**Background**

Harbour contractors, dam owners and tank inspectors pay for a dive team each time they need to look at a hull, wall or weld. They want a small battery-powered underwater inspection vehicle on a tether, which one person can carry to the water and fly from a surface console. The maker is a small underwater-instrument workshop that will build 60 a year. It has no budget for moulds or dies, and one person assembles each vehicle.

**Goals**

- Work at 150 m, in sea and fresh water, sealed to IP68.
- Make 1 m/s ahead and 0.5 m/s up or down in still water, and turn on the spot.
- Run for four hours of normal inspection, and recharge through the tether within 14 hours.
- Look ahead through at least 45 degrees to each side, up and down, with at least 1,500 lumens. Give a lit view astern for backing out.
- Float level and upright without the pilot's help.
- Let a fouled propeller be changed on deck without opening a dry space.
- Accept a small tool, neutral in water, with its own electrical connection.

**Constraints**

- At most 550 x 300 x 240 mm without the tether, to pass a 400 mm round hatch.
- At most 7.5 kg in air.
- It must rest on a flat floor without a stand.
- The handle and the tether's anchorage must each take a 300 N pull toward the stern.
- The console and tether exist: 100 m of 7.9 mm cable with four twisted pairs. They carry 48 V at no more than 0.5 A, one RS-485 line, one analogue picture and a stop circuit. The bulkhead connector has eight pins and a 7/16-20 UNF thread.
- Materials, bought parts and labour should cost no more than 5,000 euros a vehicle.

**Design reasoning**

## What 150 m and 24 W impose

At 150 m the water presses with 1.5 MPa on every dry space. The tether brings at most 48 V x 0.5 A = 24 W, less than one thruster takes at full power, so the energy must be aboard. I take a mean of 32 W for a dive; four hours need 128 Wh.

I estimate the drag at 12 N for 1 m/s ahead. Rising at 0.5 m/s, about 0.1 m² of plan area with a drag coefficient of 0.8 gives 0.5 x 1,025 x 0.25 x 0.1 x 0.8 = 10 N. Three thrusters of about 12 N each are the starting point.

## Where the weight and the thrust go

| Choice | Taken | Set aside, and why |
|---|---|---|
| Battery | Two tubes, 63 mm below the hull's axis, that serve as skids | Cells in the hull: a 61 mm layer at each end leaves 77 mm beside the tunnel, too short for a 100 mm board, and the weight lies high |
| Cells | Twelve NiMH D cells | Lithium: saves over 1 kg, which returns as ballast in the same tubes, and needs costlier protection |
| Vertical thrust | Tunnel through mid-hull | Thruster near the stern: 12 N x 0.2 m = 2.4 N m, against about 0.75 N m of righting moment |
| Windows | 5 mm domes | Flat ports: about 20 mm thick for 10 MPa, and a narrower view |
| Drive through the wall | Magnetic coupling | Lip seal: with friction of 0.3, a 0.5 mm lip on a 6 mm shaft drags about 0.013 N m, a fifth of the motor's torque, and floods the motor when worn |
| Frame | Welded, with dry wire ways | Bolted: six side passages would need a seal at each end |

The side thrusters lie 97 mm from the centreline, level with the hull's axis. Differential thrust turns the vehicle; it can't move sideways. The tunnel splits the hull, so there is a chassis at each end.

## Keeping the sea out

The hull is 110 mm tube with a 2.5 mm wall: hoop stress is 1.5 x 55 / 2.5 = 33 MPa. With its mean diameter of 107.5 mm, it should buckle near 2.42E(t/D)^2.5 / (0.92 L/D) = 4.6 MPa, three times the working pressure. The battery tubes, 50 x 1.5 mm, reach a similar figure: 2E/(1 - 0.33²) x (1.5/48.5)³ = 4.6 MPa.

The tunnel's 4 mm wall reinforces the hull's largest openings; between them it is turned to 2.5 mm. The domes carry 1.5 x 50 / (2 x 5) = 7.5 MPa.

Lamp and battery leads are potted where they enter the hull, and motor leads pass through rubber bungs. A flooded lamp, tube or pod therefore doesn't flood the electronics.

## Three thrusters that share most parts

Each motor is a bought 26 x 57 mm brushed unit, driven directly. At 2.6 A it gives 2.6 x 0.023 = 0.06 N m. At 3,300 rpm it needs 346 x 0.023 + 2.6 x 1.25 = 11.2 V, so 14.4 V leaves room. Brushed motors also keep the drivers simple, which helps the cost.

Six magnets inside a titanium cup turn six outside it. From magnet to magnet is 2.2 mm: two 0.4 mm gaps, the cup's 0.8 mm wall and 0.6 mm of epoxy. I expect the coupling to slip near 0.3 N m. The driver's 2.9 A limit holds the motor to 0.067 N m, so a fouled propeller stalls without slipping.

The flooded hub runs on polymer bushes at both ends of the magnets. The smaller thrust face, under the retaining washer, has 27 mm²: 12 / 27 = 0.44 MPa. At the limit the winding loses 2.9² x 1.25 = 10.5 W. The motor's front 17 mm lie in heat-sink paste; at an estimated 4 K/W it runs about 42 K above the water.

The propellers are 65 mm across in 68 mm bores, which leaves a 1.5 mm tip gap.

## Looking through a dome

Pan and tilt cross at the dome's centre, so the lens keeps its distance from the wall. Both move 50 degrees each way. Tilt lifts about 30 g at some 10 mm, or 0.003 N m, against the servo's 0.15 N m. Pan has a vertical axis and carries only friction and inertia. Its equal gears have 38 teeth of module 1; the 132 degree sector leaves 16 degrees beyond each end of travel.

A fixed camera looks astern through a ring lamp.

## What the workshop makes

With 60 vehicles a year and no moulds, complex plastic shapes are sintered and round ones turned. The 180 propellers come in two hands, so moulds would be needed twice.

| Pieces | Material | Process | What it asks of the shape |
|---|---|---|---|
| Hull, tunnel, battery tubes | 6061-T6 | Drawn tube, turned and drilled | Hull sockets are bored after welding |
| Pods, struts, stays, bosses | 6061-T6 | Turned or sawn, some milled | Pod fits lie clear of seams |
| Brackets, lamp arms, saddles | 6061-T6 | Milled | Coped to the tubes |
| Dome seats, rings, bezels | 6061-T6 | Turned, anodised | Threads and seals share an axis |
| Domes; lamp lenses | Acrylic | Formed and machined; turned | Polished |
| Caps, tails, bushes | Acetal | Turned | No corrosion at the threads |
| Cups | Titanium grade 2 | Turned | Thin wall between magnets |
| Magnet rotors and rings | 430 stainless | Turned | Must carry flux |
| Hubs, duct liners | PVC | Turned | Hub bonds to its potting |
| Propellers, shrouds, gimbal, carriers, pack stops | PA12 | Sintered | Gimbal pivots are reamed |
| Front tray, camera bracket | 5052-H32 | Laser-cut; bracket bent | One thickness each |
| Rear tray | 1050-H14 | Laser-cut, bent | Leads driver heat to the seat |
| Handle | HDPE | Routed | Flat, 10 mm |

Motors, servos, cameras, packs, magnets, bearings, connectors, depth sensor, relief valves, seals and screws are bought.

## Tether, trim and corrosion

A cable grip and lanyard take the tether's pull to the after saddle. The 240 mm loop between grip and plug stays slack.

Sixteen 15 g weights trim the vehicle in the sea. Fresh water takes away 6.2 L x 25 g = 155 g of lift, so ten come off. A button anode under the hull protects the aluminium.

## Building and opening it

The frame is welded, machined at its sockets and ports, then coated. Dome seats, ducts, thrusters and lamps follow. Leads are potted, packs slide in from astern, and each chassis is built on the bench and plugged in before it enters its end of the hull. Domes, handle, tool shoe and anode close the job.

One M3 screw releases a propeller with its hub; the sealed cup stays shut. Behind it, the tail nut releases cup and motor.

## Check against the brief

- **150 m, IP68:** to be tested, at 2.25 MPa. I estimate 73 MPa at the tunnel openings at depth. The test raises that to about 110 MPa, near the yield of welded 6061, so this spot needs measuring, and a thicker tunnel wall if it yields.
- **Sea and fresh water:** to be tested with the trim; ten weights come off for fresh water.
- **Speed:** to be tested. Vertical thrust has little margin, and towing the tether adds drag; if it falls short, that thruster needs a stronger motor.
- **Turning on the spot:** met, by opposed side thrusters: 2 x 12 N x 0.097 m = 2.3 N m.
- **Four hours:** to be tested. 14.4 V x 9 Ah = 130 Wh, only 1% over the need; worn or cold packs alone would fall short. The charger is therefore set to run during the dive as well: 0.9 A x 14.4 V x 4 h adds up to 52 Wh, less what its pauses at full thrust take away, at the price of its heat in the hull. Full thrust with all lamps takes 10 A and lasts under an hour.
- **Recharge:** to be tested; 9 Ah x 1.2 / 0.9 A = 12 hours.
- **View:** met, 50 degrees each way against 45, with a lit rear camera.
- **Front light:** to be tested; two 6 W lamps should give about 1,900 lumens.
- **Level and upright:** to be tested. I expect the centre of mass 12 mm below that of buoyancy. A 5 N tether pull, 63.5 mm above the thrust line, would still raise the bow by some 15 to 20 degrees. A lower anchorage wouldn't help: beside the hull the tether would reach a propeller, and behind the rear dome 5 N upward x 0.245 m = 1.2 N m would exceed the righting moment. The operating instructions therefore have the tether paid out slack, and the speed trial must show whether the vehicle holds its depth with the bow up. If not, the battery tubes must hang lower; the height limit leaves 25 mm.
- **Propeller change:** met; even the vertical one, 30 mm tall with its hub, comes out through the 47 mm between tunnel and handle.
- **Tool:** met, with two screw holes 20 mm apart in a shoe below and a four-contact socket for power and data.
- **Size:** met, 490 x 270 x 215 mm against 550 x 300 x 240; the section's diagonal is 345 mm, for a 400 mm hatch.
- **Mass:** met, 6.4 kg of the 7.5 allowed.
- **Flat floor:** met, but the vertical pod clears it by only 4 mm, so rough ground may touch it first.
- **300 N on the handle:** met; one M4 bolt alone would press the HDPE with about 8 MPa. With both bearing, the grip bends at about 150 N x 46.5 mm / 540 mm³ = 13 MPa; HDPE yields near 25.
- **300 N on the anchorage:** to be tested with grip and lanyard; the after saddle's foot sees only about 1 MPa.
- **Console and tether:** pins, thread and pairs match. Charging takes 19.4 V x 0.9 A = 17.5 W, and the cores lose about 3.5 W of the 24 W, so the charger must reach about 85% efficiency, still to be measured.
- **Cost:** not costed; parts, machining and labour must be priced before release. Shared thruster parts, stock tube, NiMH cells, brushed motors and the absence of moulds serve it.

Two more weak spots remain. A 100 N side blow may close 1.0 mm of the 1.5 mm tip gap; if a push test shows contact, the shroud needs a stiffer foot. With all thrusters at their limit in 30 °C water, the power board's video relay may reach its temperature rating, and the charger beside it would add its heat; the controller must therefore pause charging at full thrust, for which the wiring has no switch yet, and the relay needs a higher rating.

design.py (build123d, millimetres) builds the pieces and their assembly, and ends with product, the parts list, where each made piece names the folder of its shop programs. Its other words: bodies: what moves as one, the first standing still; joins: how the copies of a body hold; joints: a tree, each at 0 in the pose drawn; couples: gears, screws, belts and cables; cables: drawn only; order: each copy with the way it comes from, and how far; show: about six seconds of the product at work; yearly: how many are made in a year; spec: the ratings, loads, sizes and flows of such a product; drives: what moves each axis; tools: tool points with their payload; balances: it walks, flies, swims or balances; harnesses: wires and cables with their ends, holds and runs, cut to length. Part 1 of 3:

FILE: design.py
from math import acos, atan2, cos, degrees, hypot, pi, radians, sin, sqrt, tan

from build123d import *


# ---- Layout: x to starboard, y forward from mid-length, heights from the hull's axis
LENGTH = 490
TUBE_X, TUBE_DROP = 88, 63
POD_X = 97
TUBE_D, TUBE_WALL, TUBE_L = 50, 1.5, 436
AXIS_Z = TUBE_D / 2 + TUBE_DROP
SLOPE = degrees(atan2(TUBE_DROP, TUBE_X))
TUBE_REACH = hypot(TUBE_X, TUBE_DROP)
SIDES = (-1, 1)  # port, starboard
EDGE = 0.5

# ---- Hull and its ports
HULL_D, HULL_L = 110, 352
HULL_WALL = 2.5
HULL_R, HULL_IN = HULL_D / 2, HULL_D / 2 - HULL_WALL
SOCKET_D, SOCKET_L = 105.5, 11  # bored ends for the dome seats
TUNNEL_D, TUNNEL_WALL, TUNNEL_L = 76, 4, 124  # its wall reinforces the openings in the hull: 73 MPa at 150 m
WAIST_D, WAIST_L = 73, 50  # between the walls of the hull the tunnel is turned thinner
WELD_GAP, SEAM_LEG = 0.2, 3
BOSS_TOP, BOSS_L = 57, 8
CONNECTOR_BOSS_D, PORT_BOSS_D = 30, 20
UNF_D, UNF_PITCH = 11.11, 1.27  # 7/16-20 UNF, micro bulkhead connectors
PORT_D, PORT_PITCH = 10, 1  # M10 x 1 penetrator thread
TETHER_AT, ACCESSORY_AT, SENSOR_AT = (-128, 0), (52, -35), (112, -50)  # y, angle from the top
TEST_PLUG_AT = (-110, 180)
ANODE_AT, ANODE_D, ANODE_T, ANODE_GRIP = (-72, 180), 25, 8, 4  # 25 Ah against 2 mA for bare titanium, stainless steel and scratches
ANODE_PAD_D, ANODE_PAD_L, ANODE_THREAD, ANODE_DRILL = 14, 11, 7.5, 8.8  # welded on the unbroken hull
WIRE_WAY, PACK_WAY, WIRE_BUNDLE, PACK_BUNDLE = 6, 8, 2.8, 4.4
BUNG_SEAT, BUNG_NECK, BUNG_L, BUNG_SQUEEZE = 8, 5, 8, 0.8  # water in a pod presses the bung on its leads against a shoulder
POTTING_L, DAM_T = 8, 3  # the leads of lamps and packs are potted on foam dams, near the ends of the hull

# ---- Brackets and battery tubes
BRACKET_Y, BRACKET_L, BRACKET_T = 109, 88, 18
BRACKET_MID = 69
BRACKET_HOLE, BRACKET_PITCH = 14, 21
BRACKET_BORE, BRACKET_WEB = 10, 3.5  # dry wire ways and vents, and the metal between them and the wet holes; welding may take 1 of it
BRACKET_BORE_Y = BRACKET_PITCH + BRACKET_HOLE / 2 + BRACKET_WEB + BRACKET_BORE / 2
BRACKET_POCKET, BRACKET_CORE = 14, 19  # the width of the pockets, and what is left between them
TUBE_SEAL_D, TUBE_SEAL_L = 48.2, 7
CAP_THREAD, CAP_SPIGOT, FINE = 48, 15, 1  # M48 x 1
CAP_BAND = (LENGTH - TUBE_L - TUBE_D) / 2
CAP_GROOVE = (45, -4.9, 2.65)  # root, start, width; O-ring 44 x 2
CAP_RELIEF = (46.4, -TUBE_SEAL_L - 2, 2.15)
VALVE_D, VALVE_HEAD, VALVE_SEAT, VALVE_L = 5, 8.5, 23.5, 10
CELL_D, CELL_L, CELLS = 33.5, 61, 6  # sleeved IEC HR20 cells
PACK_L, PACK_OFFSET = CELLS * CELL_L, 6  # the packs lie low in their tubes and keep the vehicle upright
COLLAR_T, COLLAR_Y, COLLAR_PITCH, COLLAR_SQUEEZE = 10, 30, 100, 0.5  # the slack of the pack's lead lies aft of the collars
COLLAR_NOTCH, COLLAR_FLOOR, COLLAR_CORNER = 16, 15.3, 3  # notches that pass the lead
PAD_D, PAD_T, PAD_ROOM = 32, 12, 10  # a pad behind each pack presses it on its front stop with 60 N
STOP_D, STOP_WALL, STOP_FLOOR, STOP_JAW = 46, 1.2, 2.5, (16, 15)  # rigid stops between pack and caps
STOP_L = (TUBE_L - PACK_L - PAD_ROOM) / 2 - CAP_SPIGOT
STRAP_X, STRAP_W, STRAP_L, STRAP_LOOP, STRAP_T = -20, 10, 48, 4, 0.8
TRIM_D, TRIM_L, TRIM_SCREW = 25, 4, 40  # weights of 15 g; a screw takes eight, which reach into the hollow of the cap
TRIM = (4, 5, 4, 3)  # how many are on each stop, front stops first, to lie level in the sea and rise slowly; 10 come off for fresh water
# In either water they trim a build that is 107 g heavy or 218 g light; tube walls and packs scatter by 106 g. A tool brings its own buoyancy.

# ---- Dome seats, domes and rings; z runs outward from the end of the hull
SEAT_COLLAR, SEAT_FACE, SEAT_BORE = 2, 8, 90
SEAT_RECESS = 102
SEAT_BOND = 0.15  # epoxy line, which takes up what welding does to the hull
SEAT_THREAD = 106  # M106 x 1
SEAT_RELIEF = (104.6, SEAT_COLLAR, 1.6)
SEAT_GROOVE = (94, 99.4, 1.5)  # inside, outside, depth; O-ring 94 x 2
LUG_PCD, LUG_R, LUG_T, LUG_BLEND = 81, 4, 4, 3.5
LEDGE, LEDGE_SCREW = 37.5, 41  # two ledges take the heat of rear lamp and power board to the water
DOME_R, DOME_WALL, FLANGE_D, FLANGE_T = 50, 5, 104.4, 4
DOME_Y = HULL_L / 2 + SEAT_FACE
RING_START, RING_END, RING_THREAD_END = 2.2, 15, 8.4
RING_HOLE, RING_HOLE_Z, RING_HOLES = 3, 10.2, 6
RING_LIP_R, RING_EDGE = DOME_R + 0.4, 0.3  # the edges that a hand meets are broken

# ---- Thrusters; z runs from the joint of pod and tail toward the propeller
THRUSTER_Y, THRUSTER_Z = -40, 3
POD_D, POD_NOSE = 34, -64
POD_THREAD, POD_THREAD_END, POD_MOUTH = 30, 13, 19  # M30 x 1
POD_SEAL_D, POD_LAND, CUP_SEAL_D, CUP_LAND = 31, 5.5, 20, 24.6  # the tail seals on pod and cup, so their metals meet only in the dry
POD_GROOVE = (28.7, 2, 2)  # O-ring 28 x 1.5
POD_RELIEF = (28.7, POD_LAND, 1.6)
SEAL_LEAD, SEAL_LEAD_L = 0.45, 1.2  # lead-ins of 20 degrees, unbroken all round
POD_BORE, POD_BORE_END, PLATE_SEAT = 26.1, -4, 27  # the motor's front lies in heat-sink paste, 8 or more from any seam
POD_CHAMBER, POD_CHAMBER_END, BALL_CHAMBER, BALL_CHAMBER_L = 29.5, -67, 33, 12  # under the seams the wall stands clear of the motor
POD_ROOM, POD_FLOOR, POD_WELL, POD_WELL_FLOOR = 25, -70, 20, -75
BALL_D, BALL_Z, BALL_NECK, BALL_DEEPER = 40, -67, -53, 6
STRUT_D, STRUT_Y = 20, 10
STRUT_BORE, STRUT_WEB = 14, 2.5
STAY_D, STAY_IN, STAY_OUT, STAY_Z = 12, 16, 37.5, (-47, -18)  # both stays pass through the tunnel's after wall
STAY_WELD_D = 16  # countersinks for the seams of the stays
MOTOR_D, MOTOR_L, MOTOR_FACE = 26, 57, 13
MOTOR_PILOT, MOTOR_PCD, SHAFT_D, SHAFT_END, SHAFT_FLAT = 10, 19, 4, 29, 1.5
PLATE_T, PLATE_PLAY = 3, 0.07  # the anodising of plate and pod takes 0.03 of the play
KEY_D, KEY_L, KEY_PLAY, KEY_AT, KEY_Z, KEY_TIP = 1.5, 4, 0.2, (11.5, 120), 17.7, 14.3  # pins key the plate to the cup and the cup to the pod, inside the seals
KEY_SEAT = 1.7  # depth of the plate's pin; the drill's point stays clear of the motor's face
CUP_START, CUP_SHOULDER, CUP_END, STUB_END = MOTOR_FACE + PLATE_T, POD_MOUTH + 0.4, 47.5, 56.5
CUP_D, CUP_BORE, CUP_FLOOR, STUB_D = 16.8, 15.2, 42, 6
NECK_D, NECK_END = 18, 30.5  # the hub runs on the cup's neck and on its stub, one at each end of the magnets
CUP_GROOVE = (17.7, 21.4, 2)  # O-ring 17.5 x 1.5
SLIDE = 0.05  # play of a sliding fit, off the shaft
STUB_PLAY = 0.16  # at neck and stub: it takes 0.08 of the gap round the cup
BEARING_BORE, BEARING_D, BEARING_W = 3, 7, 3  # 683
MAGNET_START, MAGNET_L, POLES, POLE_ARC = 31.5, 9, 6, 56
MAGNET_END = MAGNET_START + MAGNET_L
ROTOR_D, ROTOR_START, ROTOR_COLLAR, ROTOR_SEAT = 13, 19, 7, 9
ROTOR_SCREW = ROTOR_START + ROTOR_COLLAR / 2
MAGNET_GAP, BOND = 0.4, 0.05
IRON_D, IRON_WALL, SKIN = 25.4, 1.5, 0.6  # the wet magnets and their iron ring are cast in, under a skin of epoxy
HUB_D, HUB_BORE, HUB_START, HUB_STEP, HUB_FLOOR, HUB_FACE, HUB_END = 26, 20, 27, 42.5, 48.6, 53, 55.4
BUSH_D, BUSH_FLANGE, BUSH_L, HUB_PCD, FLUSH_D = 8, 12, 3.2, 17.5, 2
TAIL_TAPER, TAIL_END, TAIL_TIP = 14, 26, 29.5
TAIL_GROOVE = (33.2, 11, 0.8)
TAIL_PCD, TAIL_HOLE, TAIL_HOLE_L = 25, 2, 2.2  # for a pin spanner that reaches down the tunnel
PROP_D, PROP_PITCH, PROP_PLANE, PROP_END = 65, 42, 48, 55
BLADES, BLADE_ARC = 3, 60
DUCT_D, DUCT_BORE, DUCT_SEAT = 76, 68, 72
SHROUD_START, LINER_START, SHROUD_END, DUCT_END = 20, 36, 66, 71
FOOT_W, FOOT_L, FOOT_SPIGOT, FOOT_PLAY = 19, 28, 9, 0.3
PEG_D, PEG_L, PEG_X = 4, 5, 5  # two pegs keep a shroud from turning on its bolt
INSERT_D, INSERT_L, INSERT_FLANGE, INSERT_SEAT = 5.6, 8, 12, 7  # the bolt, at 1 N m, draws the flange onto the foot
HEEL_W, HEEL_L = 10, 24  # a second foot, dressed to bear on the hull
CLAMP_D, CLAMP_T, CLAMP_SPIGOT, CLAMP_FLANGE, CLAMP_FLATS = 18, 7, 8, 2, 14

# ---- Lamps; z runs forward from the face of the arm
LAMP_Y, ARM_T, ARM_H, ARM_BLEND, ARM_ROUND = 162, 24, 24, 8, 3
LENS_SEAT, LENS_FLANGE, LENS_FLANGE_T = -9, 28.6, 3
LAMP_GROOVE = (23, 27.2, 1.15)  # O-ring 23 x 1.5
LAMP_BORE, LAMP_FLOOR, LAMP_SCREWS = 20.5, -13, 14
LAMP_WAY_X, LAMP_WAY_Z, ARM_BORE, ARM_BORE_END = -6.5, -17.5, 20, -18
LENS_D, LENS_RISE, LENS_R = 25.4, 7, 15
BEZEL_L, BEZEL_TIP = 12, 30.5
BEZEL_START, ARM_EDGE = 0.3, 0.3  # the bezel bears on the lens alone: its shoulder stands clear of the arm, whose edge is broken
LAMP_BOARD_D, BOARD_T = 20, 1.6

# ---- Handle, saddles and tool shoe
HANDLE_T, HANDLE_FOOT, HANDLE_GRIP, HANDLE_TOP = 10, 56, 109, 127
HANDLE_AFT, HANDLE_PEAK, HANDLE_TIP, HANDLE_GAP = -84, 62, 165, (-54, 64)
HANDLE_HOLES = [(-72.5, 116.5, 5.5), (-55, 118, 4.5), (-67, 105, 11), (-69.5, 85, 4.5), (54, 118, 4.5),
                (73, 105, 11), (87.5, 92, 15), (105.5, 72, 25), (128, 72.5, 4.5), (137.5, 64, 8.5)]
SADDLE_Y, SADDLE_T, NOTCH_PLAY = (-69.5, 79.5), 15, 0.5
SADDLE_EAR, SADDLE_TOP, SADDLE_SHOULDER, SADDLE_FLOOR = 18, 77.5, 67.5, 60
SADDLE_TIP, SADDLE_ARC, SADDLE_SWEEP = 59, 58, 49
SADDLE_HOLES = [(11.5, 63.5, 5), (37.5, 47, 3)]
EYE_MOUTH = 6.5  # the upper holes are eased for the lanyard
BOLT_Z, BOLT_SEAT = 71.5, 13.5
TOOL_Y, TOOL_L, TOOL_LUG_T, TOOL_LUG_H, TOOL_GROOVE = 100, 60, 10, 13, 4
SHOE_W, SHOE_TOP, SHOE_BOTTOM, SHOE_SCREW_Z, SHOE_PITCH = 18, -4, -19, -8.5, 36
SHOE_TOOL_PITCH = 20

# ---- Chassis and gimbal, about the centre of the dome
CARRIER_D, CARRIER_BORE, CARRIER_T = 89.4, 82, 3
CARRIER_Y = SEAT_COLLAR - SEAT_FACE
RAIL_IN, RAIL_OUT, RAIL_H, RAIL_END = 33, 41, 9.5, -122
TRUSS_X, TRUSS_T, TRUSS_H, TRUSS_BAR, TRUSS_END, TRUSS_KNEE = 35.5, 3, 21, 4, -110, -34
TRAY_W, TRAY_L, TRAY_T, TRAY_Y, TRAY_Z = 82, 104, 1.2, -89, -16
TRAY_SCREWS, TRAY_WAIST, TRAY_ARM, TRAY_WEB, TRAY_CORNER = (74, 54), 64, 12, 28, 3
REAR_TRAY_T, TRAY_LEG_W, TRAY_TAPER = 1.5, 40, 16
GAP_PAD_W, GAP_PAD_L, GAP_PAD_T, GAP_PAD_Y = 48, 12, 4.5, 21  # under the three H-bridges
BOARD_W, BOARD_L, BOARD_HOLES, STANDOFF_L = 62, 100, (52, 90), 5
POWER_BOARD_Y, TETHER_BOARD_Y, POWER_HOLE_Y = (-28, 82), (-10, 16), -23  # they lie end to end on the rear tray
FRAME_W, FRAME_H, FRAME_CORNER, FRAME_WALL, FRAME_DEPTH = 60, 72, 16, 4.5, 12
PIN_D, PIN_L = 3, 10
PIVOT_D, PIVOT_FLANGE, PIVOT_FLANGE_T, PIVOT_L = 4.5, 7.5, 0.75, 4.5
NYLON_GRIP = 0.08  # seats of pins and bushes are sintered this much under size, then reamed
YOKE_IN, YOKE_OUT, YOKE_W = 37, 41, 26
MODULE, TEETH, BACKLASH, GEAR_T, GEAR_Z, SECTOR_ARC = 1, 38, 0.2, 3, 32, 132
PAN_SERVO_Y = -MODULE * TEETH
SERVO_NOSE, SERVO_TAIL, SERVO_W, SERVO_H = 6, 17.5, 8, 17
SERVO_TAB, SERVO_HOLES = -5, (-8.5, 20)
HORN_D, HORN_FACE, HORN_PITCH = 13, 4.5, 9
TILT_SERVO_X = FRAME_WALL + HORN_FACE - FRAME_W / 2
CAMERA_W, CAMERA_HOLES, CAMERA_Y = 32, 28, 15
BARREL_D, BARREL_END = 14, 26  # M12 x 0.5 board lens
CRADLE_Y, CRADLE_T, CRADLE_END = 5, 2.5, 24.2
HAT_T, HAT_WEB, HAT_H, HAT_W, HAT_LEG_W, HAT_FOOT = 1.5, 29, 60, 41, 34, 44.5
HAT_PLATE_H, HAT_HOLE, SPACER_L = 46, 16, 12
RING_BOARD_D, RING_BOARD_HOLE = 54, 29
HOOD_D, HOOD_L = 28, 12

# ---- Connectors
BULKHEAD_FLANGE, BULKHEAD_HEX = 4, 12
PLUG_D, PLUG_TOP, PLUG_OUTLET, PLUG_REACH, PLUG_HEADING = 22, 48, 36, 17, 180
SOCKET_THREAD, SOCKET_TOP, SOCKET_CAP_D, SOCKET_CAP_L = 20, 8, 28, 8

CUT = Mode.SUBTRACT
BASE = (Align.CENTER, Align.CENTER, Align.MIN)


# ---- Sketches that many pieces use
def polar(r, angle):
    return r * cos(radians(angle)), r * sin(radians(angle))


def outline(points, plane=Plane.XY):
    """A closed figure. A third number is the radius of the arc to that point, positive anticlockwise."""
    with BuildSketch(plane) as figure:
        with BuildLine():
            for a, b in zip(points, [*points[1:], points[0]]):
                if len(b) > 2:
                    RadiusArc(a[:2], b[:2], -b[2])
                else:
                    Line(a[:2], b)
        make_face()
    return figure.sketch


def backwards(points):
    """The same open path from its other end."""
    turned = points[::-1]
    return [(*p[:2], -q[2]) if len(q) > 2 else p[:2] for p, q in zip(turned, [(), *turned])]


def half_section(outside, inside=()):
    """The section of a turned piece from its two profiles (radius, z), both with z rising."""
    return outline([*outside, *backwards(list(inside))], Plane.XZ)


def groove(root, start, width):
    """The section of an outside groove."""
    return half_section([(root / 2 + 5, start), (root / 2 + 5, start + width)], [(root / 2, start), (root / 2, start + width)])


def disc(d, plane=Plane.XY, at=((0, 0),), bore=0):
    """Circles or rings on a plane."""
    with BuildSketch(plane) as figure:
        with Locations(*at):
            Circle(d / 2)
            if bore:
                Circle(bore / 2, mode=CUT)
    return figure.sketch


def patch(u0, u1, v0, v1, plane=Plane.XY):
    """A rectangle by its edges."""
    with BuildSketch(plane) as figure:
        with Locations(((u0 + u1) / 2, (v0 + v1) / 2)):
            Rectangle(abs(u1 - u0), abs(v1 - v0))
    return figure.sketch


def hexagon(flats, plane=Plane.XY):
    with BuildSketch(plane) as figure:
        RegularPolygon(flats / 2, 6, major_radius=False)
    return figure.sketch


def gear_outline(plane):
    """Involute teeth of 20 degrees, the first on the plane's x."""
    pitch = MODULE * TEETH / 2
    base, root, tip = pitch * cos(radians(20)), pitch - 1.25 * MODULE, pitch + MODULE
    involute = lambda r: tan(acos(base / r)) - acos(base / r)
    half = lambda r: degrees((pi * MODULE / 2 - BACKLASH) / (2 * pitch) + involute(pitch) - involute(max(r, base)))
    with BuildSketch(plane) as figure:
        with BuildLine():
            for k in range(TEETH):
                mid, step = k * 360 / TEETH, 360 / TEETH
                for way in (-1, 1):
                    ThreePointArc(*(polar(r, mid + way * half(r)) for r in (root, pitch, tip)))
                Line(polar(tip, mid - half(tip)), polar(tip, mid + half(tip)))
                Line(polar(root, mid + half(root)), polar(root, mid + step - half(root)))
        make_face()
    return figure.sketch


def at_z(z):
    return Plane.XY.offset(z)


def at_x(x):
    return Plane.YZ.offset(x)


def at_y(y):
    """A plane that faces forward; its own y points down."""
    return Plane((0, y, 0), (1, 0, 0), (0, 1, 0))


def radial(y, angle, r=0):
    """A plane that faces out of the hull, at an angle from the top toward starboard."""
    way = Vector(sin(radians(angle)), 0, cos(radians(angle)))
    return Plane(Vector(0, y, 0) + way * r, Vector(0, 1, 0).cross(way), way)


def circle_of(d, count, first=0):
    return [polar(d / 2, first + k * 360 / count) for k in range(count)]


def corners_of(w, h):
    return [(u * w / 2, v * h / 2) for u in SIDES for v in SIDES]


LUGS = circle_of(LUG_PCD, 4, 45)
MOTOR_SCREWS = circle_of(MOTOR_PCD, 3, 60)
PROP_SCREWS, FLUSH_HOLES = circle_of(HUB_PCD, 2), circle_of(HUB_PCD, 2, 90)
TAIL_HOLES = circle_of(TAIL_PCD, 2)
HAT_SCREWS = [(0, s * LEDGE_SCREW) for s in SIDES]
HORN_SCREWS = circle_of(HORN_PITCH, 2)
LAMP_HOLES = circle_of(LAMP_SCREWS, 2, 90)
CAMERA_SCREWS = corners_of(CAMERA_HOLES, CAMERA_HOLES)
PACK_WAY_Y = -BRACKET_Y - BRACKET_BORE_Y

# ==== Welded frame
HULL_END = [(HULL_IN, HULL_L / 2 - SOCKET_L), (SOCKET_D / 2, HULL_L / 2 - SOCKET_L),
            (SOCKET_D / 2, HULL_L / 2 - EDGE), (SOCKET_D / 2 + EDGE, HULL_L / 2)]
HULL_BOSSES = [(*TETHER_AT, CONNECTOR_BOSS_D), (*ACCESSORY_AT, CONNECTOR_BOSS_D), (*SENSOR_AT, PORT_BOSS_D), (*TEST_PLUG_AT, PORT_BOSS_D)]
HULL_WAYS = [way for s in SIDES for way in ((STRUT_Y, s * 90, STRUT_BORE), (LAMP_Y - ARM_T / 2, s * 90, ARM_BORE), (PACK_WAY_Y, s * (90 + SLOPE), BRACKET_BORE))]


def both_ends(profile):
    return [(r, -z) for r, z in profile[::-1]] + profile


def make_hull():
    with BuildPart() as hull:
        revolve(outline([(HULL_R, -HULL_L / 2), (HULL_R, HULL_L / 2), *both_ends(HULL_END)[::-1]]), Axis.Y)
        Cylinder(TUNNEL_D / 2 + WELD_GAP / 2, 2 * HULL_D, mode=CUT)
        for y, angle, d in HULL_BOSSES + HULL_WAYS:
            extrude(disc(d, radial(y, angle, HULL_IN - 5)), 10, mode=CUT)
    return hull.part


TUNNEL_OUTSIDE = [(TUNNEL_D / 2, TUNNEL_L / 2 - 3), (TUNNEL_D / 2 - 1, TUNNEL_L / 2)]
TUNNEL_INSIDE = [(TUNNEL_D / 2 - TUNNEL_WALL, TUNNEL_L / 2 - 4), (TUNNEL_D / 2 - TUNNEL_WALL + 1.8, TUNNEL_L / 2)]
STAY_HOLES = [(0, -d / 2, z + THRUSTER_Z) for d, z in zip((TUNNEL_D, WAIST_D), STAY_Z)]


def make_tunnel():
    with BuildPart() as tunnel:
        revolve(half_section(both_ends(TUNNEL_OUTSIDE), both_ends(TUNNEL_INSIDE)), Axis.Z)
        revolve(groove(WAIST_D, -WAIST_L / 2, WAIST_L), Axis.Z, mode=CUT)
        with Locations(*(Plane(at, z_dir=(0, -1, 0)) for at in STAY_HOLES)):
            CounterSinkHole((STAY_D + WELD_GAP) / 2, STAY_WELD_D / 2, 2 * TUNNEL_WALL, 90)
    return tunnel.part


def make_tunnel_seam():
    """The dressed fillet round a mouth of the tunnel."""
    with BuildPart() as crossing:
        extrude(disc(HULL_D, Plane((0, 0, 0), (0, 0, -1), (0, 1, 0))), HULL_R, both=True)
        extrude(disc(TUNNEL_D), TUNNEL_L / 2)
    with BuildPart() as seam:
        add(crossing.part)
        chamfer(seam.edges().filter_by(GeomType.BSPLINE), SEAM_LEG)
        add(crossing.part, mode=CUT)
    return seam.part


def boss(d, thread):
    """Its seal face and thread are cut after welding."""
    with BuildPart() as part:
        extrude(disc(d - WELD_GAP, bore=thread), -BOSS_L)
    return part.part


def make_connector_boss():
    return boss(CONNECTOR_BOSS_D, UNF_D)


def make_port_boss():
    return boss(PORT_BOSS_D, PORT_D)


def make_anode_pad():
    with BuildPart() as pad:
        extrude(disc(ANODE_PAD_D), -ANODE_PAD_L)
        extrude(disc(4), -ANODE_THREAD, mode=CUT)
        extrude(disc(3.3), -ANODE_DRILL, mode=CUT)
    return pad.part


PEGS = [(s * PEG_X, BRACKET_PITCH / 2) for s in SIDES]


def bracket_pocket(wired, plane=Plane.XY):
    """It leaves a rim as thin as the walls that it is welded to, and keeps clear of a wire way."""
    end = (BRACKET_L - BRACKET_T) / 2
    start = (BRACKET_BORE + BRACKET_POCKET) / 2 + 2 - BRACKET_BORE_Y if wired else -end
    with BuildSketch(plane) as figure:
        with Locations(((start + end) / 2, 0)):
            SlotCenterToCenter(end - start, BRACKET_POCKET)
    return figure.sketch


def bracket(rear):
    """x runs down the slope from the hull to the battery tube."""
    with BuildPart() as part:
        with BuildSketch(Plane.YZ):
            SlotOverall(BRACKET_L, BRACKET_T)
        extrude(amount=20, both=True)
        extrude(disc(HULL_D, Plane.XZ, [(-BRACKET_MID, 0)]), BRACKET_L, both=True, mode=CUT)
        extrude(disc(TUBE_D, Plane.XZ, [(TUBE_REACH - BRACKET_MID, 0)]), BRACKET_L, both=True, mode=CUT)
        with GridLocations(0, BRACKET_PITCH, 1, 3):
            Hole(BRACKET_HOLE / 2)
        extrude(disc(BRACKET_BORE, Plane.YZ, [(s * BRACKET_BORE_Y, 0) for s in SIDES]), 20, both=True, mode=CUT)
        for s in SIDES:
            extrude(bracket_pocket(rear, at_x(s * BRACKET_CORE / 2)), s * 10, mode=CUT)
        if rear:
            with Locations(*PEGS):
                Hole(PEG_D / 2)
    return part.part


def make_front_bracket():
    return bracket(rear=False)


def make_rear_bracket():
    return bracket(rear=True)


TUBE_THREAD_END = TUBE_L / 2 - CAP_SPIGOT - 2
TUBE_MOUTH = [(TUBE_SEAL_D / 2, TUBE_L / 2 - TUBE_SEAL_L - EDGE), (TUBE_SEAL_D / 2, TUBE_L / 2 - 1.4), (TUBE_SEAL_D / 2 + 0.4, TUBE_L / 2)]
TUBE_WAYS = [end * BRACKET_Y + s * BRACKET_BORE_Y for end in SIDES for s in SIDES]


def make_battery_tube():
    end = [(TUBE_D / 2 - TUBE_WALL, TUBE_THREAD_END), (CAP_THREAD / 2, TUBE_THREAD_END), (CAP_THREAD / 2, TUBE_MOUTH[0][1]), *TUBE_MOUTH]
    with BuildPart() as tube:
        revolve(outline([(TUBE_D / 2, -TUBE_L / 2), (TUBE_D / 2, TUBE_L / 2), *both_ends(end)[::-1]]), Axis.Y)
        extrude(disc(PACK_WAY, Plane.YZ, [(y, 0) for y in TUBE_WAYS]), -TUBE_D, mode=CUT)
    return tube.part


STRUT_SHOULDER = POD_X - POD_D / 2 - BUNG_L - 1


def make_strut():
    """x runs from the hull's axis to the pod's."""
    with BuildPart() as strut:
        extrude(disc(STRUT_D, at_x(HULL_R - 5), bore=BUNG_NECK), POD_X - HULL_R)
        extrude(disc(HULL_D, Plane.XZ), STRUT_D, both=True, mode=CUT)
        extrude(disc(POD_D, Plane.XZ, [(POD_X, 0)]), STRUT_D, both=True, mode=CUT)
        extrude(disc(BUNG_SEAT, at_x(STRUT_SHOULDER)), POD_D, mode=CUT)
        extrude(disc(STRUT_BORE, at_x(STRUT_SHOULDER - STRUT_WEB)), -HULL_R, mode=CUT)
    return strut.part


POD_LAND_R = POD_SEAL_D / 2 - SLIDE
POD_SPIGOT = [(POD_D / 2, 0), (POD_LAND_R, 0), (POD_LAND_R, POD_LAND - EDGE), (POD_THREAD / 2, POD_LAND), (POD_THREAD / 2, POD_THREAD_END - 0.65),
              (POD_RELIEF[0] / 2, POD_THREAD_END), (POD_RELIEF[0] / 2, POD_MOUTH)]
POD_BOTTOM = [(0, POD_WELL_FLOOR), (POD_WELL / 2, POD_WELL_FLOOR), (POD_WELL / 2, POD_FLOOR), (POD_ROOM / 2, POD_FLOOR),
              (POD_ROOM / 2, POD_CHAMBER_END), (POD_CHAMBER / 2, POD_CHAMBER_END)]
POD_INSIDE = [(POD_CHAMBER / 2, POD_BORE_END), (POD_BORE / 2, POD_BORE_END), (POD_BORE / 2, MOTOR_FACE), (PLATE_SEAT / 2, MOTOR_FACE),
              (PLATE_SEAT / 2, POD_MOUTH - EDGE), (PLATE_SEAT / 2 + 0.3, POD_MOUTH)]
SIDE_NOSE = [(0, POD_NOSE - POD_D / 2), (POD_D / 2, POD_NOSE, POD_D / 2)]
BALL_NOSE = [(0, BALL_Z - BALL_D / 2), (BALL_D / 2, BALL_Z, BALL_D / 2), (POD_D / 2, BALL_NECK)]
STRUT_Z = THRUSTER_Y - STRUT_Y
BUNG_WAY, NOTCH_W = BUNG_SEAT + 1, KEY_D + KEY_PLAY
NOTCH_FLOOR = KEY_Z - NOTCH_W / 2


def housing(nose, deeper, way_z):
    """The wires leave toward -x."""
    with BuildPart() as pod:
        revolve(half_section(nose + POD_SPIGOT, [(r, z - deeper) for r, z in POD_BOTTOM] + POD_INSIDE), Axis.Z)
        revolve(groove(*POD_GROOVE), Axis.Z, mode=CUT)
        revolve(groove(*POD_RELIEF), Axis.Z, mode=CUT)
        extrude(disc(BUNG_WAY, Plane.YZ, [(0, way_z)]), -POD_D, mode=CUT)
        extrude(patch(0, POD_D, -NOTCH_W / 2, NOTCH_W / 2, at_z(NOTCH_FLOOR)), KEY_L, mode=CUT)
    return pod.part


def make_side_pod():
    return housing(SIDE_NOSE, 0, STRUT_Z)


def make_vertical_pod():
    with BuildPart() as pod:
        add(housing(BALL_NOSE, BALL_DEEPER, STAY_Z[0]))
        extrude(disc(BALL_CHAMBER, at_z(POD_CHAMBER_END - BALL_DEEPER)), BALL_CHAMBER_L, mode=CUT)
        extrude(disc(STAY_D + 2 * BOND, at_x(-STAY_IN), [(0, z) for z in STAY_Z]), -10, mode=CUT)  # sockets for the stays
    return pod.part


def make_stay():
    with BuildPart() as stay:
        extrude(disc(STAY_D, bore=BUNG_NECK), STAY_OUT - STAY_IN)
        extrude(disc(BUNG_SEAT), BUNG_L + 1, mode=CUT)
    return stay.part


def arm_outline(plane=Plane.XY):
    with BuildSketch(plane) as figure:
        Circle(POD_D / 2)
        Rectangle(POD_X - HULL_R + 6, ARM_H, align=(Align.MAX, Align.CENTER))
        fillet([v for v in figure.vertices() if -POD_D / 2 < v.X < 0], ARM_BLEND)
    return figure.sketch


BEZEL_SPIGOT = LENS_SEAT + LENS_FLANGE_T


def make_lamp_arm():
    """The hull lies toward -x."""
    with BuildPart() as arm:
        extrude(arm_outline(), -ARM_T)
        fillet(arm.edges().group_by(Axis.Z)[0].sort_by(Axis.X)[1:], ARM_ROUND)
        chamfer(arm.edges().group_by(Axis.Z)[-1].sort_by(Axis.X)[1:], ARM_EDGE)
        extrude(disc(HULL_D, at=[(-POD_X, 0)]), -ARM_T, mode=CUT)
        extrude(disc(POD_THREAD), BEZEL_SPIGOT - 1.5, mode=CUT)
        extrude(disc(POD_THREAD - FINE), LENS_SEAT, mode=CUT)
        extrude(disc(LAMP_GROOVE[1], at_z(LENS_SEAT), bore=LAMP_GROOVE[0]), -LAMP_GROOVE[2], mode=CUT)
        extrude(disc(LAMP_BORE), LAMP_FLOOR, mode=CUT)
        extrude(disc(2, at_z(LAMP_FLOOR), LAMP_HOLES), -5.5, mode=CUT)
        extrude(disc(1.6, at_z(LAMP_FLOOR), LAMP_HOLES), -7, mode=CUT)
        extrude(disc(WIRE_WAY + 1, at=[(LAMP_WAY_X, 0)]), LAMP_WAY_Z - WIRE_WAY / 2 - EDGE, mode=CUT)
        extrude(disc(WIRE_WAY, at_x(LAMP_WAY_X), [(0, LAMP_WAY_Z)]), -POD_X, mode=CUT)
        extrude(disc(ARM_BORE, at_x(ARM_BORE_END), [(0, -ARM_T / 2)]), -POD_X, mode=CUT)
    return arm.part


def saddle_outline(plane=Plane.XY):
    slot = HANDLE_T / 2 + 0.15
    half = [polar(HULL_R, 90 - SADDLE_SWEEP), polar(SADDLE_TIP, 90 - SADDLE_SWEEP), (SADDLE_EAR, SADDLE_SHOULDER, SADDLE_ARC),
            (SADDLE_EAR, SADDLE_TOP), (slot, SADDLE_TOP), (slot, SADDLE_FLOOR)]
    other = backwards([(-p[0], p[1], *(-r for r in p[2:])) for p in half])
    with BuildSketch(plane) as figure:
        add(outline([(*half[0], -HULL_R), *half[1:], *other]))
        for height, radius in ((SADDLE_SHOULDER, 3.5), (SADDLE_FLOOR, 3.3), (SADDLE_TOP, 1)):
            fillet([v for v in figure.vertices() if abs(v.Y - height) < 0.01], radius)
    return figure.sketch


EYE_X, EYE_Z, EYE_D = SADDLE_HOLES[0]
EYES = [Plane((s * EYE_X, EYE_Z, end * SADDLE_T / 2), z_dir=(0, 0, end)) for s in SIDES for end in SIDES]


def make_saddle():
    """y points up, z along the hull."""
    with BuildPart() as saddle:
        extrude(saddle_outline(), SADDLE_T / 2, both=True)
        for x, y, d in SADDLE_HOLES:
            with Locations((-x, y), (x, y)):
                Hole(d / 2)
        with Locations(*EYES):
            CounterSinkHole(EYE_D / 2, EYE_MOUTH / 2, SADDLE_T / 2, 90)
        extrude(disc(4, Plane.YZ, [(BOLT_Z, 0)]), -SADDLE_EAR, mode=CUT)
        with Locations(at_x(SADDLE_EAR)), Locations((BOLT_Z, 0)):
            CounterBoreHole(4.5 / 2, 7.5 / 2, SADDLE_EAR - BOLT_SEAT, SADDLE_EAR)
    return saddle.part


SHOE_SCREWS = [(s * SHOE_PITCH / 2, SHOE_SCREW_Z) for s in SIDES]
TOOL_HOLES = [(0, s * SHOE_TOOL_PITCH / 2) for s in SIDES]


def make_tool_lug():
    with BuildPart() as lug:
        extrude(patch(-TOOL_L / 2, TOOL_L / 2, -TOOL_LUG_H, 0, Plane.YZ), TOOL_LUG_T / 2, both=True)
        extrude(disc(3, Plane.YZ, SHOE_SCREWS), TOOL_LUG_T, both=True, mode=CUT)
        with Locations((-(TOOL_LUG_T - TOOL_GROOVE) / 2, 0, SHOE_SCREW_Z)):
            Box(TOOL_GROOVE, TOOL_L, TOOL_GROOVE, mode=CUT)
    return lug.part


# ==== Outside fittings
SHOE_SLOT = TOOL_LUG_T + 0.3


def make_tool_shoe():
    with BuildPart() as shoe:
        extrude(patch(-SHOE_W / 2, SHOE_W / 2, SHOE_BOTTOM, SHOE_TOP, Plane.XZ), TOOL_L / 2, both=True)
        extrude(patch(-SHOE_SLOT / 2, SHOE_SLOT / 2, -TOOL_LUG_H, 0, Plane.XZ), TOOL_L, both=True, mode=CUT)
        extrude(disc(3.4, Plane.YZ, SHOE_SCREWS), SHOE_W, both=True, mode=CUT)
        extrude(disc(3, at=TOOL_HOLES), SHOE_BOTTOM, mode=CUT)
    return shoe.part


def handle_outline(plane=Plane.XY):
    notch = lambda y: [(y - SADDLE_T / 2 - NOTCH_PLAY, HANDLE_FOOT, 2), (y - SADDLE_T / 2 - NOTCH_PLAY, SADDLE_FLOOR + 5, 3.3),
                       (y + SADDLE_T / 2 + NOTCH_PLAY, SADDLE_FLOOR + 5, 3.3), (y + SADDLE_T / 2 + NOTCH_PLAY, HANDLE_FOOT, 2)]
    aft, fore = HANDLE_GAP
    corners = [(HANDLE_AFT, HANDLE_FOOT, 2), *notch(SADDLE_Y[0]), (aft, HANDLE_FOOT, 2), (aft, HANDLE_GRIP, 16), (fore, HANDLE_GRIP, 16),
               (fore, HANDLE_FOOT, 2), *notch(SADDLE_Y[1]), (HANDLE_TIP, HANDLE_FOOT, 5), (HANDLE_PEAK, HANDLE_TOP, 25), (HANDLE_AFT, HANDLE_TOP, 17)]
    with BuildSketch(plane) as figure:
        Polygon(*(c[:2] for c in corners), align=None)
        for y, z, radius in corners:
            fillet(figure.vertices().sort_by_distance((y, z, 0))[0], radius)
    return figure.sketch


HANDLE_BOLTS = [(y, BOLT_Z, 4.5) for y in SADDLE_Y]


def make_handle():
    """x points forward, y up."""
    with BuildPart() as handle:
        extrude(handle_outline(), HANDLE_T / 2, both=True)
        for y, z, d in HANDLE_HOLES + HANDLE_BOLTS:
            with Locations((y, z)):
                Hole(d / 2)
    return handle.part


CAP_TIP = CAP_BAND + TUBE_D / 2
CAP_PLUG = [(CAP_THREAD / 2 - 0.8, -CAP_SPIGOT), (CAP_THREAD / 2, 0.8 - CAP_SPIGOT), (CAP_THREAD / 2, -TUBE_SEAL_L - 1),
            (TUBE_SEAL_D / 2 - SLIDE, -TUBE_SEAL_L), (TUBE_SEAL_D / 2 - SLIDE, 0), (TUBE_D / 2, 0)]
CAP_BALL = [(TUBE_D / 2, CAP_BAND), (0, CAP_TIP, TUBE_D / 2)]
REAR_HOLLOW = [(19.5, -CAP_SPIGOT), (19.5, 10), (12.5, 18.5), (0, 18.5)]
FRONT_HOLLOW = [*REAR_HOLLOW[:2], *((r, VALVE_SEAT - VALVE_L) for r in (17, 12.5, 0))]


def cap(valve):
    with BuildPart() as part:
        revolve(half_section(CAP_PLUG + CAP_BALL, FRONT_HOLLOW if valve else REAR_HOLLOW), Axis.Z)
        revolve(groove(*CAP_GROOVE), Axis.Z, mode=CUT)
        revolve(groove(*CAP_RELIEF), Axis.Z, mode=CUT)
        if valve:
            extrude(disc(VALVE_HEAD, at_z(VALVE_SEAT)), 5, mode=CUT)
            extrude(disc(VALVE_D), CAP_TIP, mode=CUT)
    return part.part


def make_front_cap():
    return cap(valve=True)


def make_rear_cap():
    return cap(valve=False)


def make_pack_collar():
    """x points down. A notch faces the bracket in either tube, so the lead lies in it while the pack slides."""
    with BuildPart() as collar:
        with BuildSketch():
            Circle(TUBE_D / 2 - TUBE_WALL + COLLAR_SQUEEZE)
            with Locations((PACK_OFFSET, 0)):
                Circle(CELL_D / 2, mode=CUT)
            with Locations(*(Rot(0, 0, s * (90 + SLOPE)) * Pos(COLLAR_FLOOR, 0) for s in SIDES)):
                RectangleRounded(TUBE_D, COLLAR_NOTCH, COLLAR_CORNER, align=(Align.MIN, Align.CENTER), mode=CUT)
        extrude(amount=COLLAR_T)
    return collar.part


def make_pack_pad():
    with BuildPart() as pad:
        extrude(disc(PAD_D), PAD_T)
    return pad.part


def make_pack_stop():
    """z runs from the pack to the cap, x down. Two jaws straddle the pack; the window passes strap and gas, and its arrow points up."""
    foot, half = PACK_OFFSET + STRAP_X + STRAP_LOOP, STRAP_W / 2 + 1
    with BuildPart() as stop:
        extrude(disc(STOP_D), STOP_FLOOR)
        extrude(disc(STOP_D, bore=STOP_D - 2 * STOP_WALL), STOP_L)
        with BuildSketch(), Locations((PACK_OFFSET, 0)):
            Circle(CELL_D / 2 + 2)
            Circle(CELL_D / 2 + 0.3, mode=CUT)
            Rectangle(STOP_JAW[0], STOP_D, mode=Mode.INTERSECT)
        extrude(amount=-STOP_JAW[1])
        with BuildSketch():
            Polygon((foot, -half), (foot, half), (foot - 6.5, half), (foot - 11, 0), (foot - 6.5, -half), align=None)
        extrude(amount=STOP_FLOOR, mode=CUT)
        with Locations(Plane((PACK_OFFSET, 0, 0), z_dir=(0, 0, -1))):
            CounterSinkHole(3.4 / 2, 6.8 / 2, counter_sink_angle=90)
    return stop.part


def make_trim_weight():
    with BuildPart() as weight:
        extrude(disc(TRIM_D, bore=3.4), TRIM_L)
    return weight.part


# ==== Domes
SEAT_SPIGOT = [(SOCKET_D / 2 - SEAT_BOND - EDGE, 1 - SOCKET_L), (SOCKET_D / 2 - SEAT_BOND, 1 + EDGE - SOCKET_L), (SOCKET_D / 2 - SEAT_BOND, 0), (HULL_R, 0)]
SEAT_NOSE = [(HULL_R, SEAT_COLLAR), (SEAT_THREAD / 2, SEAT_COLLAR), (SEAT_THREAD / 2, SEAT_FACE - 0.7), (SEAT_THREAD / 2 - 0.7, SEAT_FACE)]
LUG_BORE = LUG_PCD - 2 * LUG_R - 1
SEAT_BACK = [(SEAT_RECESS / 2, 1 - SOCKET_L), (SEAT_RECESS / 2, SEAT_COLLAR - LUG_T), (LUG_BORE / 2, SEAT_COLLAR - LUG_T)]
SEAT_MOUTH = [(LUG_BORE / 2, SEAT_COLLAR), (SEAT_BORE / 2, SEAT_COLLAR), (SEAT_BORE / 2, SEAT_FACE - EDGE), (SEAT_BORE / 2 + EDGE, SEAT_FACE)]


def seat_window(plane=Plane.XY):
    """The opening that leaves four lugs and two ledges."""
    rim, lug = SEAT_BORE / 2 - EDGE, LUG_PCD / 2
    ring, apart, (x, y) = rim - LUG_BLEND, LUG_R + LUG_BLEND, LUGS[0]
    start = 45 - degrees(acos((ring ** 2 + lug ** 2 - apart ** 2) / (2 * ring * lug)))
    blend = (x - sqrt(apart ** 2 - (LEDGE - LUG_BLEND - y) ** 2), LEDGE - LUG_BLEND)
    touch = lambda centre: [a + (b - a) * LUG_R / apart for a, b in zip((x, y), centre)]
    corner = [(*polar(rim, start), rim), (*touch(polar(ring, start)), LUG_BLEND), (*touch(blend), -LUG_R), (blend[0], LEDGE, LUG_BLEND)]
    half = backwards([(p[0], -p[1], -p[2]) for p in corner]) + corner
    return outline(half + [(-p[0], -p[1], *p[2:]) for p in half], plane)


def make_dome_seat():
    with BuildPart() as seat:
        revolve(half_section(SEAT_SPIGOT + SEAT_NOSE, SEAT_BACK + SEAT_MOUTH), Axis.Z)
        revolve(groove(*SEAT_RELIEF), Axis.Z, mode=CUT)
        extrude(disc(SEAT_GROOVE[1], at_z(SEAT_FACE), bore=SEAT_GROOVE[0]), -SEAT_GROOVE[2], mode=CUT)
        extrude(seat_window(), LUG_T, both=True, mode=CUT)
        extrude(disc(3, at=LUGS + HAT_SCREWS), LUG_T, both=True, mode=CUT)
    return seat.part


def make_dome():
    with BuildPart() as dome:
        with BuildSketch(Plane.XZ):
            Circle(DOME_R)
            Rectangle(FLANGE_D, 2 * FLANGE_T)
            Circle(DOME_R - DOME_WALL, mode=CUT)
            Rectangle(HULL_D, HULL_D, align=Align.MIN, mode=Mode.INTERSECT)
        revolve(axis=Axis.Z)
    return dome.part


RING_OUTSIDE = [(HULL_R - RING_EDGE, RING_START), (HULL_R, RING_START + RING_EDGE), (HULL_R, RING_END - 2.5), (HULL_R - 2.5, RING_END, 2.5)]
RING_INSIDE = [((SEAT_THREAD - FINE) / 2, RING_START), ((SEAT_THREAD - FINE) / 2, SEAT_FACE + FLANGE_T),
               (RING_LIP_R, SEAT_FACE + FLANGE_T), (RING_LIP_R, RING_END - RING_EDGE), (RING_LIP_R + RING_EDGE, RING_END)]


def make_dome_ring():
    with BuildPart() as ring:
        revolve(half_section(RING_OUTSIDE, RING_INSIDE), Axis.Z)
        extrude(disc(SEAT_THREAD), RING_THREAD_END, mode=CUT)
        for x, y in circle_of(2, RING_HOLES):  # for the pin spanner
            extrude(disc(RING_HOLE, Plane((0, 0, RING_HOLE_Z), z_dir=(x, y, 0))), HULL_D, mode=CUT)
    return ring.part


# ==== Thrusters
def make_motor_plate():
    with BuildPart() as plate:
        extrude(disc(PLATE_SEAT - PLATE_PLAY, at_z(MOTOR_FACE), bore=MOTOR_PILOT), PLATE_T)
        extrude(disc(KEY_D + BOND, at_z(CUP_START), [polar(*KEY_AT)]), -KEY_SEAT, mode=CUT)
        with Locations(at_z(CUP_START)), Locations(*MOTOR_SCREWS):
            CounterSinkHole(2.2 / 2, 4.5 / 2, counter_sink_angle=90)
    return plate.part


ROTOR_OUTSIDE = [(ROTOR_D / 2, ROTOR_START), (ROTOR_D / 2, ROTOR_START + ROTOR_COLLAR), (ROTOR_SEAT / 2 + EDGE, ROTOR_START + ROTOR_COLLAR),
                 (ROTOR_SEAT / 2 + EDGE, MAGNET_START), (ROTOR_SEAT / 2, MAGNET_START), (ROTOR_SEAT / 2, MAGNET_END),
                 (2.1, MAGNET_END), (2.1, CUP_FLOOR), (BEARING_BORE / 2, CUP_FLOOR),
                 (BEARING_BORE / 2, CUP_FLOOR + BEARING_W - 0.3), (BEARING_BORE / 2 - 0.3, CUP_FLOOR + BEARING_W)]


def make_magnet_rotor():
    with BuildPart() as rotor:
        revolve(half_section(ROTOR_OUTSIDE, [(0, ROTOR_START), (0, CUP_FLOOR + BEARING_W)]), Axis.Z)
        extrude(disc(SHAFT_D), SHAFT_END + EDGE, mode=CUT)
        extrude(disc(SHAFT_D - 0.2), SHAFT_END + 1.2, mode=CUT)
        extrude(disc(3, Plane.YZ, [(0, ROTOR_SCREW)]), ROTOR_D, mode=CUT)
    return rotor.part


CUP_FLANGE_R, CUP_LAND_R = (PLATE_SEAT - SLIDE) / 2, CUP_SEAL_D / 2 - SLIDE
NECK_R, STUB_R = (NECK_D - STUB_PLAY) / 2, (STUB_D - STUB_PLAY) / 2
CUP_OUTSIDE = [(CUP_FLANGE_R - 0.3, CUP_START), (CUP_FLANGE_R, CUP_START + 0.6), (CUP_FLANGE_R, CUP_SHOULDER), (CUP_LAND_R, CUP_SHOULDER), (CUP_LAND_R, CUP_LAND),
               (NECK_R, TAIL_END), (NECK_R, NECK_END - EDGE), (CUP_D / 2, NECK_END), (CUP_D / 2, CUP_END - 1),
               (CUP_D / 2 - 1, CUP_END), (STUB_R, CUP_END), (STUB_R, STUB_END - 0.3), (STUB_R - 0.3, STUB_END)]
CUP_INSIDE = [(CUP_BORE / 2 + EDGE, CUP_START), (CUP_BORE / 2, CUP_START + EDGE), (CUP_BORE / 2, CUP_FLOOR), (0, CUP_FLOOR)]
STUB_THREAD, STUB_DRILL = 6.2, 7.5


def make_cup():
    with BuildPart() as cup:
        revolve(half_section([*CUP_OUTSIDE, (0, STUB_END)], CUP_INSIDE), Axis.Z)
        revolve(groove(*CUP_GROOVE), Axis.Z, mode=CUT)
        extrude(disc(BEARING_D, at_z(CUP_FLOOR)), BEARING_W, mode=CUT)
        extrude(disc(BEARING_D - 0.4, at_z(CUP_FLOOR)), BEARING_W + 0.7, mode=CUT)
        extrude(disc(3, at_z(STUB_END)), -STUB_THREAD, mode=CUT)
        extrude(disc(2.5, at_z(STUB_END)), -STUB_DRILL, mode=CUT)
        extrude(disc(NOTCH_W, at_z(CUP_START), [polar(*KEY_AT)]), CUP_SHOULDER - CUP_START, mode=CUT)
        extrude(disc(KEY_D + BOND, at_x(KEY_TIP), [(0, KEY_Z)]), -KEY_L, mode=CUT)
    return cup.part


TAIL_START, TAIL_THREAD_END = 0.2, POD_THREAD_END + 1.5
TAIL_OUTSIDE = [(POD_D / 2, TAIL_START), (POD_D / 2, TAIL_TAPER), (TAIL_TIP / 2, TAIL_END, 34)]
TAIL_CORE_R = (POD_THREAD - FINE) / 2
TAIL_INSIDE = [(POD_SEAL_D / 2 + SEAL_LEAD, TAIL_START), (POD_SEAL_D / 2, TAIL_START + SEAL_LEAD_L), (POD_SEAL_D / 2, POD_LAND), (TAIL_CORE_R, POD_LAND + FINE),
               (TAIL_CORE_R, CUP_SHOULDER), (CUP_SEAL_D / 2 + SEAL_LEAD, CUP_SHOULDER), (CUP_SEAL_D / 2, CUP_SHOULDER + SEAL_LEAD_L), (CUP_SEAL_D / 2, TAIL_END)]

def make_tail():
    with BuildPart() as tail:
        revolve(half_section(TAIL_OUTSIDE, TAIL_INSIDE), Axis.Z)
        extrude(disc(POD_THREAD), TAIL_THREAD_END, mode=CUT)
        revolve(groove(*TAIL_GROOVE), Axis.Z, mode=CUT)
        extrude(disc(TAIL_HOLE, at_z(TAIL_END), TAIL_HOLES), -TAIL_HOLE_L, mode=CUT)
    return tail.part


HUB_OUTSIDE = [(TAIL_TIP / 2, HUB_START), (TAIL_TIP / 2, HUB_STEP), (HUB_D / 2, HUB_STEP), (HUB_D / 2, HUB_FACE - EDGE), (HUB_D / 2 - EDGE, HUB_FACE),
               (BUSH_FLANGE / 2, HUB_FACE), (BUSH_FLANGE / 2, HUB_END)]
HUB_INSIDE = [(HUB_D / 2, HUB_START), (HUB_D / 2, NECK_END), (IRON_D / 2 + BOND, NECK_END), (IRON_D / 2 + BOND, MAGNET_END), (HUB_BORE / 2, MAGNET_END),
              (HUB_BORE / 2, HUB_FLOOR), (BUSH_D / 2, HUB_FLOOR), (BUSH_D / 2, HUB_END)]


def make_magnet_hub():
    with BuildPart() as hub:
        revolve(half_section(HUB_OUTSIDE, HUB_INSIDE), Axis.Z)
        extrude(disc(2, at_z(HUB_FACE), PROP_SCREWS), HUB_FLOOR - HUB_FACE, mode=CUT)
        extrude(disc(FLUSH_D, at_z(HUB_FACE), FLUSH_HOLES), HUB_FLOOR - HUB_FACE, mode=CUT)  # water reaches both bearings, and rinses them
    return hub.part


def make_magnet_ring():
    with BuildPart() as ring:
        extrude(disc(IRON_D, at_z(MAGNET_START), bore=IRON_D - 2 * IRON_WALL), MAGNET_L)
    return ring.part


NECK_BUSH_R = HUB_D / 2 + 0.04
NECK_BUSH_OUTSIDE = [(NECK_BUSH_R, HUB_START), (NECK_BUSH_R, NECK_END - EDGE), (NECK_BUSH_R - 0.15, NECK_END)]


def make_neck_bush():
    with BuildPart() as bush:
        revolve(half_section(NECK_BUSH_OUTSIDE, [(NECK_D / 2, HUB_START), (NECK_D / 2, NECK_END)]), Axis.Z)
    return bush.part


BUSH_R = BUSH_D / 2 + 0.03
BUSH_OUTSIDE = [(BUSH_FLANGE / 2, -1), (BUSH_FLANGE / 2, 0), (BUSH_R, 0), (BUSH_R, BUSH_L - 0.6), (BUSH_R - 0.25, BUSH_L)]
BUSH_INSIDE = [(STUB_D / 2 + 0.4, -1), (STUB_D / 2, -0.6), (STUB_D / 2, BUSH_L)]


def make_hub_bush():
    with BuildPart() as bush:
        revolve(half_section(BUSH_OUTSIDE, BUSH_INSIDE), Axis.Z)
    return bush.part


def propeller(hand):
    """Blades of constant pitch, lofted through elliptical sections."""
    rise = PROP_PITCH * BLADE_ARC / 360
    with BuildPart() as blade:
        for r, thick in ((12, 2.8), (19, 2.4), (26, 2.0), (PROP_D / 2 + 1, 1.7)):
            width = 2 * r * tan(radians(BLADE_ARC / 2))
            with BuildSketch(Plane((0, r, PROP_PLANE), (-hand * width, 0, rise), (0, 1, 0))):
                Ellipse(hypot(width, rise) / 2, thick / 2)
        loft()
        Cylinder(PROP_D / 2, 2 * PROP_END, align=BASE, mode=Mode.INTERSECT)
    with BuildPart() as prop:
        revolve(half_section([(0, HUB_STEP + EDGE), (TAIL_TIP / 2, HUB_STEP + EDGE), (TAIL_TIP / 2, PROP_END - 2.5), (TAIL_TIP / 2 - 2.5, PROP_END, 2.5), (0, PROP_END)]), Axis.Z)
        with PolarLocations(0, BLADES):
            add(blade.part)
        extrude(disc(HUB_D + 0.2), HUB_FACE, mode=CUT)
        Hole(BUSH_FLANGE / 2 + 0.4)
        with Locations(*PROP_SCREWS):
            Hole(2.3 / 2)
        with Locations(*FLUSH_HOLES):
            Hole(FLUSH_D / 2)
    return prop.part


def make_right_propeller():
    return propeller(1)


def make_left_propeller():
    with BuildPart() as prop:
        add(mirror(make_right_propeller(), Plane.YZ, mode=Mode.PRIVATE))
    return prop.part


DUCT_OUTSIDE = [(DUCT_SEAT / 2 - 0.6, LINER_START), (DUCT_SEAT / 2 - 0.1, LINER_START + EDGE), (DUCT_SEAT / 2 - 0.1, SHROUD_END),
                (DUCT_D / 2 - EDGE, SHROUD_END), (DUCT_D / 2 - 1.5, DUCT_END)]
DUCT_INSIDE = [(DUCT_BORE / 2, LINER_START), (DUCT_BORE / 2, DUCT_END)]


def make_duct():
    with BuildPart() as duct:
        revolve(half_section(DUCT_OUTSIDE, DUCT_INSIDE), Axis.Z)
    return duct.part


FOOT_Y = BRACKET_PITCH - BRACKET_Y


def foot_plane(side):
    """The upper face of the rear bracket over its front hole, in the thruster's coordinates."""
    down, up = Vector(side * cos(radians(SLOPE)), -sin(radians(SLOPE))), Vector(side * sin(radians(SLOPE)), cos(radians(SLOPE)))
    return Plane(Vector(-side * POD_X, 0, THRUSTER_Y - FOOT_Y) + down * BRACKET_MID + up * BRACKET_T / 2, down, up)


def make_starboard_shroud():
    with BuildPart() as shroud:
        revolve(half_section([(0, SHROUD_START), (DUCT_D / 2 - 1.2, SHROUD_START), (DUCT_D / 2, SHROUD_START + 7, 22), (DUCT_D / 2, SHROUD_END - 2.5),
                              (DUCT_D / 2 - EDGE, SHROUD_END), (0, SHROUD_END)]), Axis.Z)
        with BuildSketch(foot_plane(1)):
            RectangleRounded(FOOT_W, FOOT_L, 4)
        extrude(amount=20)
        extrude(disc(BRACKET_HOLE - FOOT_PLAY, foot_plane(1)), -FOOT_SPIGOT)
        extrude(disc(PEG_D - FOOT_PLAY, foot_plane(1), [(x, -y) for x, y in PEGS]), -PEG_L)
        extrude(disc(INSERT_D, foot_plane(1).offset(-FOOT_SPIGOT)), FOOT_SPIGOT + INSERT_SEAT, mode=CUT)
        extrude(disc(INSERT_FLANGE + 2 * FOOT_PLAY, foot_plane(1).offset(INSERT_SEAT)), 20, mode=CUT)
        with BuildSketch(at_z(PROP_PLANE)):  # the heel
            add(patch(-POD_X, 0, -HEEL_W / 2, HEEL_W / 2))
            add(disc(HULL_D + 0.2, at=[(-POD_X, 0)]), mode=CUT)
        extrude(amount=HEEL_L / 2, both=True)
        revolve(half_section([(0, SHROUD_START), (DUCT_BORE / 2 + 1.6, SHROUD_START), (DUCT_BORE / 2, SHROUD_START + 8, -21), (DUCT_BORE / 2, LINER_START),
                              (DUCT_SEAT / 2, LINER_START), (DUCT_SEAT / 2, SHROUD_END - 0.3), (DUCT_SEAT / 2 + 0.3, SHROUD_END), (0, SHROUD_END)]), Axis.Z, mode=CUT)
    return shroud.part


def make_port_shroud():
    with BuildPart() as shroud:
        add(mirror(make_starboard_shroud(), Plane.YZ, mode=Mode.PRIVATE))
    return shroud.part


CLAMP_OUTSIDE = [(CLAMP_D / 2, -CLAMP_T), (CLAMP_D / 2, 0), (BRACKET_HOLE / 2 - 0.3, 0), (BRACKET_HOLE / 2 - 0.3, CLAMP_SPIGOT - EDGE), (BRACKET_HOLE / 2 - 0.8, CLAMP_SPIGOT)]


def make_duct_clamp():
    with BuildPart() as clamp:
        revolve(half_section(CLAMP_OUTSIDE, [(4.5 / 2, -CLAMP_T), (4.5 / 2, CLAMP_SPIGOT)]), Axis.Z)
        extrude(disc(8), -CLAMP_T, mode=CUT)
        with BuildSketch(at_z(-CLAMP_FLANGE)):
            Circle(CLAMP_D)
            RegularPolygon(CLAMP_FLATS / 2, 6, major_radius=False, rotation=90, mode=CUT)
        extrude(amount=-CLAMP_T, mode=CUT)
    return clamp.part


# ==== Lamps
LENS_OUTSIDE = [(LENS_FLANGE / 2, LENS_SEAT), (LENS_FLANGE / 2, BEZEL_SPIGOT), (LENS_D / 2, BEZEL_SPIGOT), (LENS_D / 2, BEZEL_L), (0, BEZEL_L + LENS_RISE, LENS_R + 0.1)]


def make_lamp_lens():
    with BuildPart() as lens:
        revolve(half_section([(0, LENS_SEAT), *LENS_OUTSIDE]), Axis.Z)
    return lens.part


BEZEL_RELIEF = (POD_RELIEF[0], BEZEL_START - 2.15, 2.15)
BEZEL_PLUG = [(POD_THREAD / 2 - 0.7, BEZEL_SPIGOT), (POD_THREAD / 2, BEZEL_SPIGOT + 0.7), (POD_THREAD / 2, BEZEL_START), (POD_D / 2, BEZEL_START)]
BEZEL_NOSE = [(POD_D / 2, 2), (BEZEL_TIP / 2, BEZEL_L, 30)]
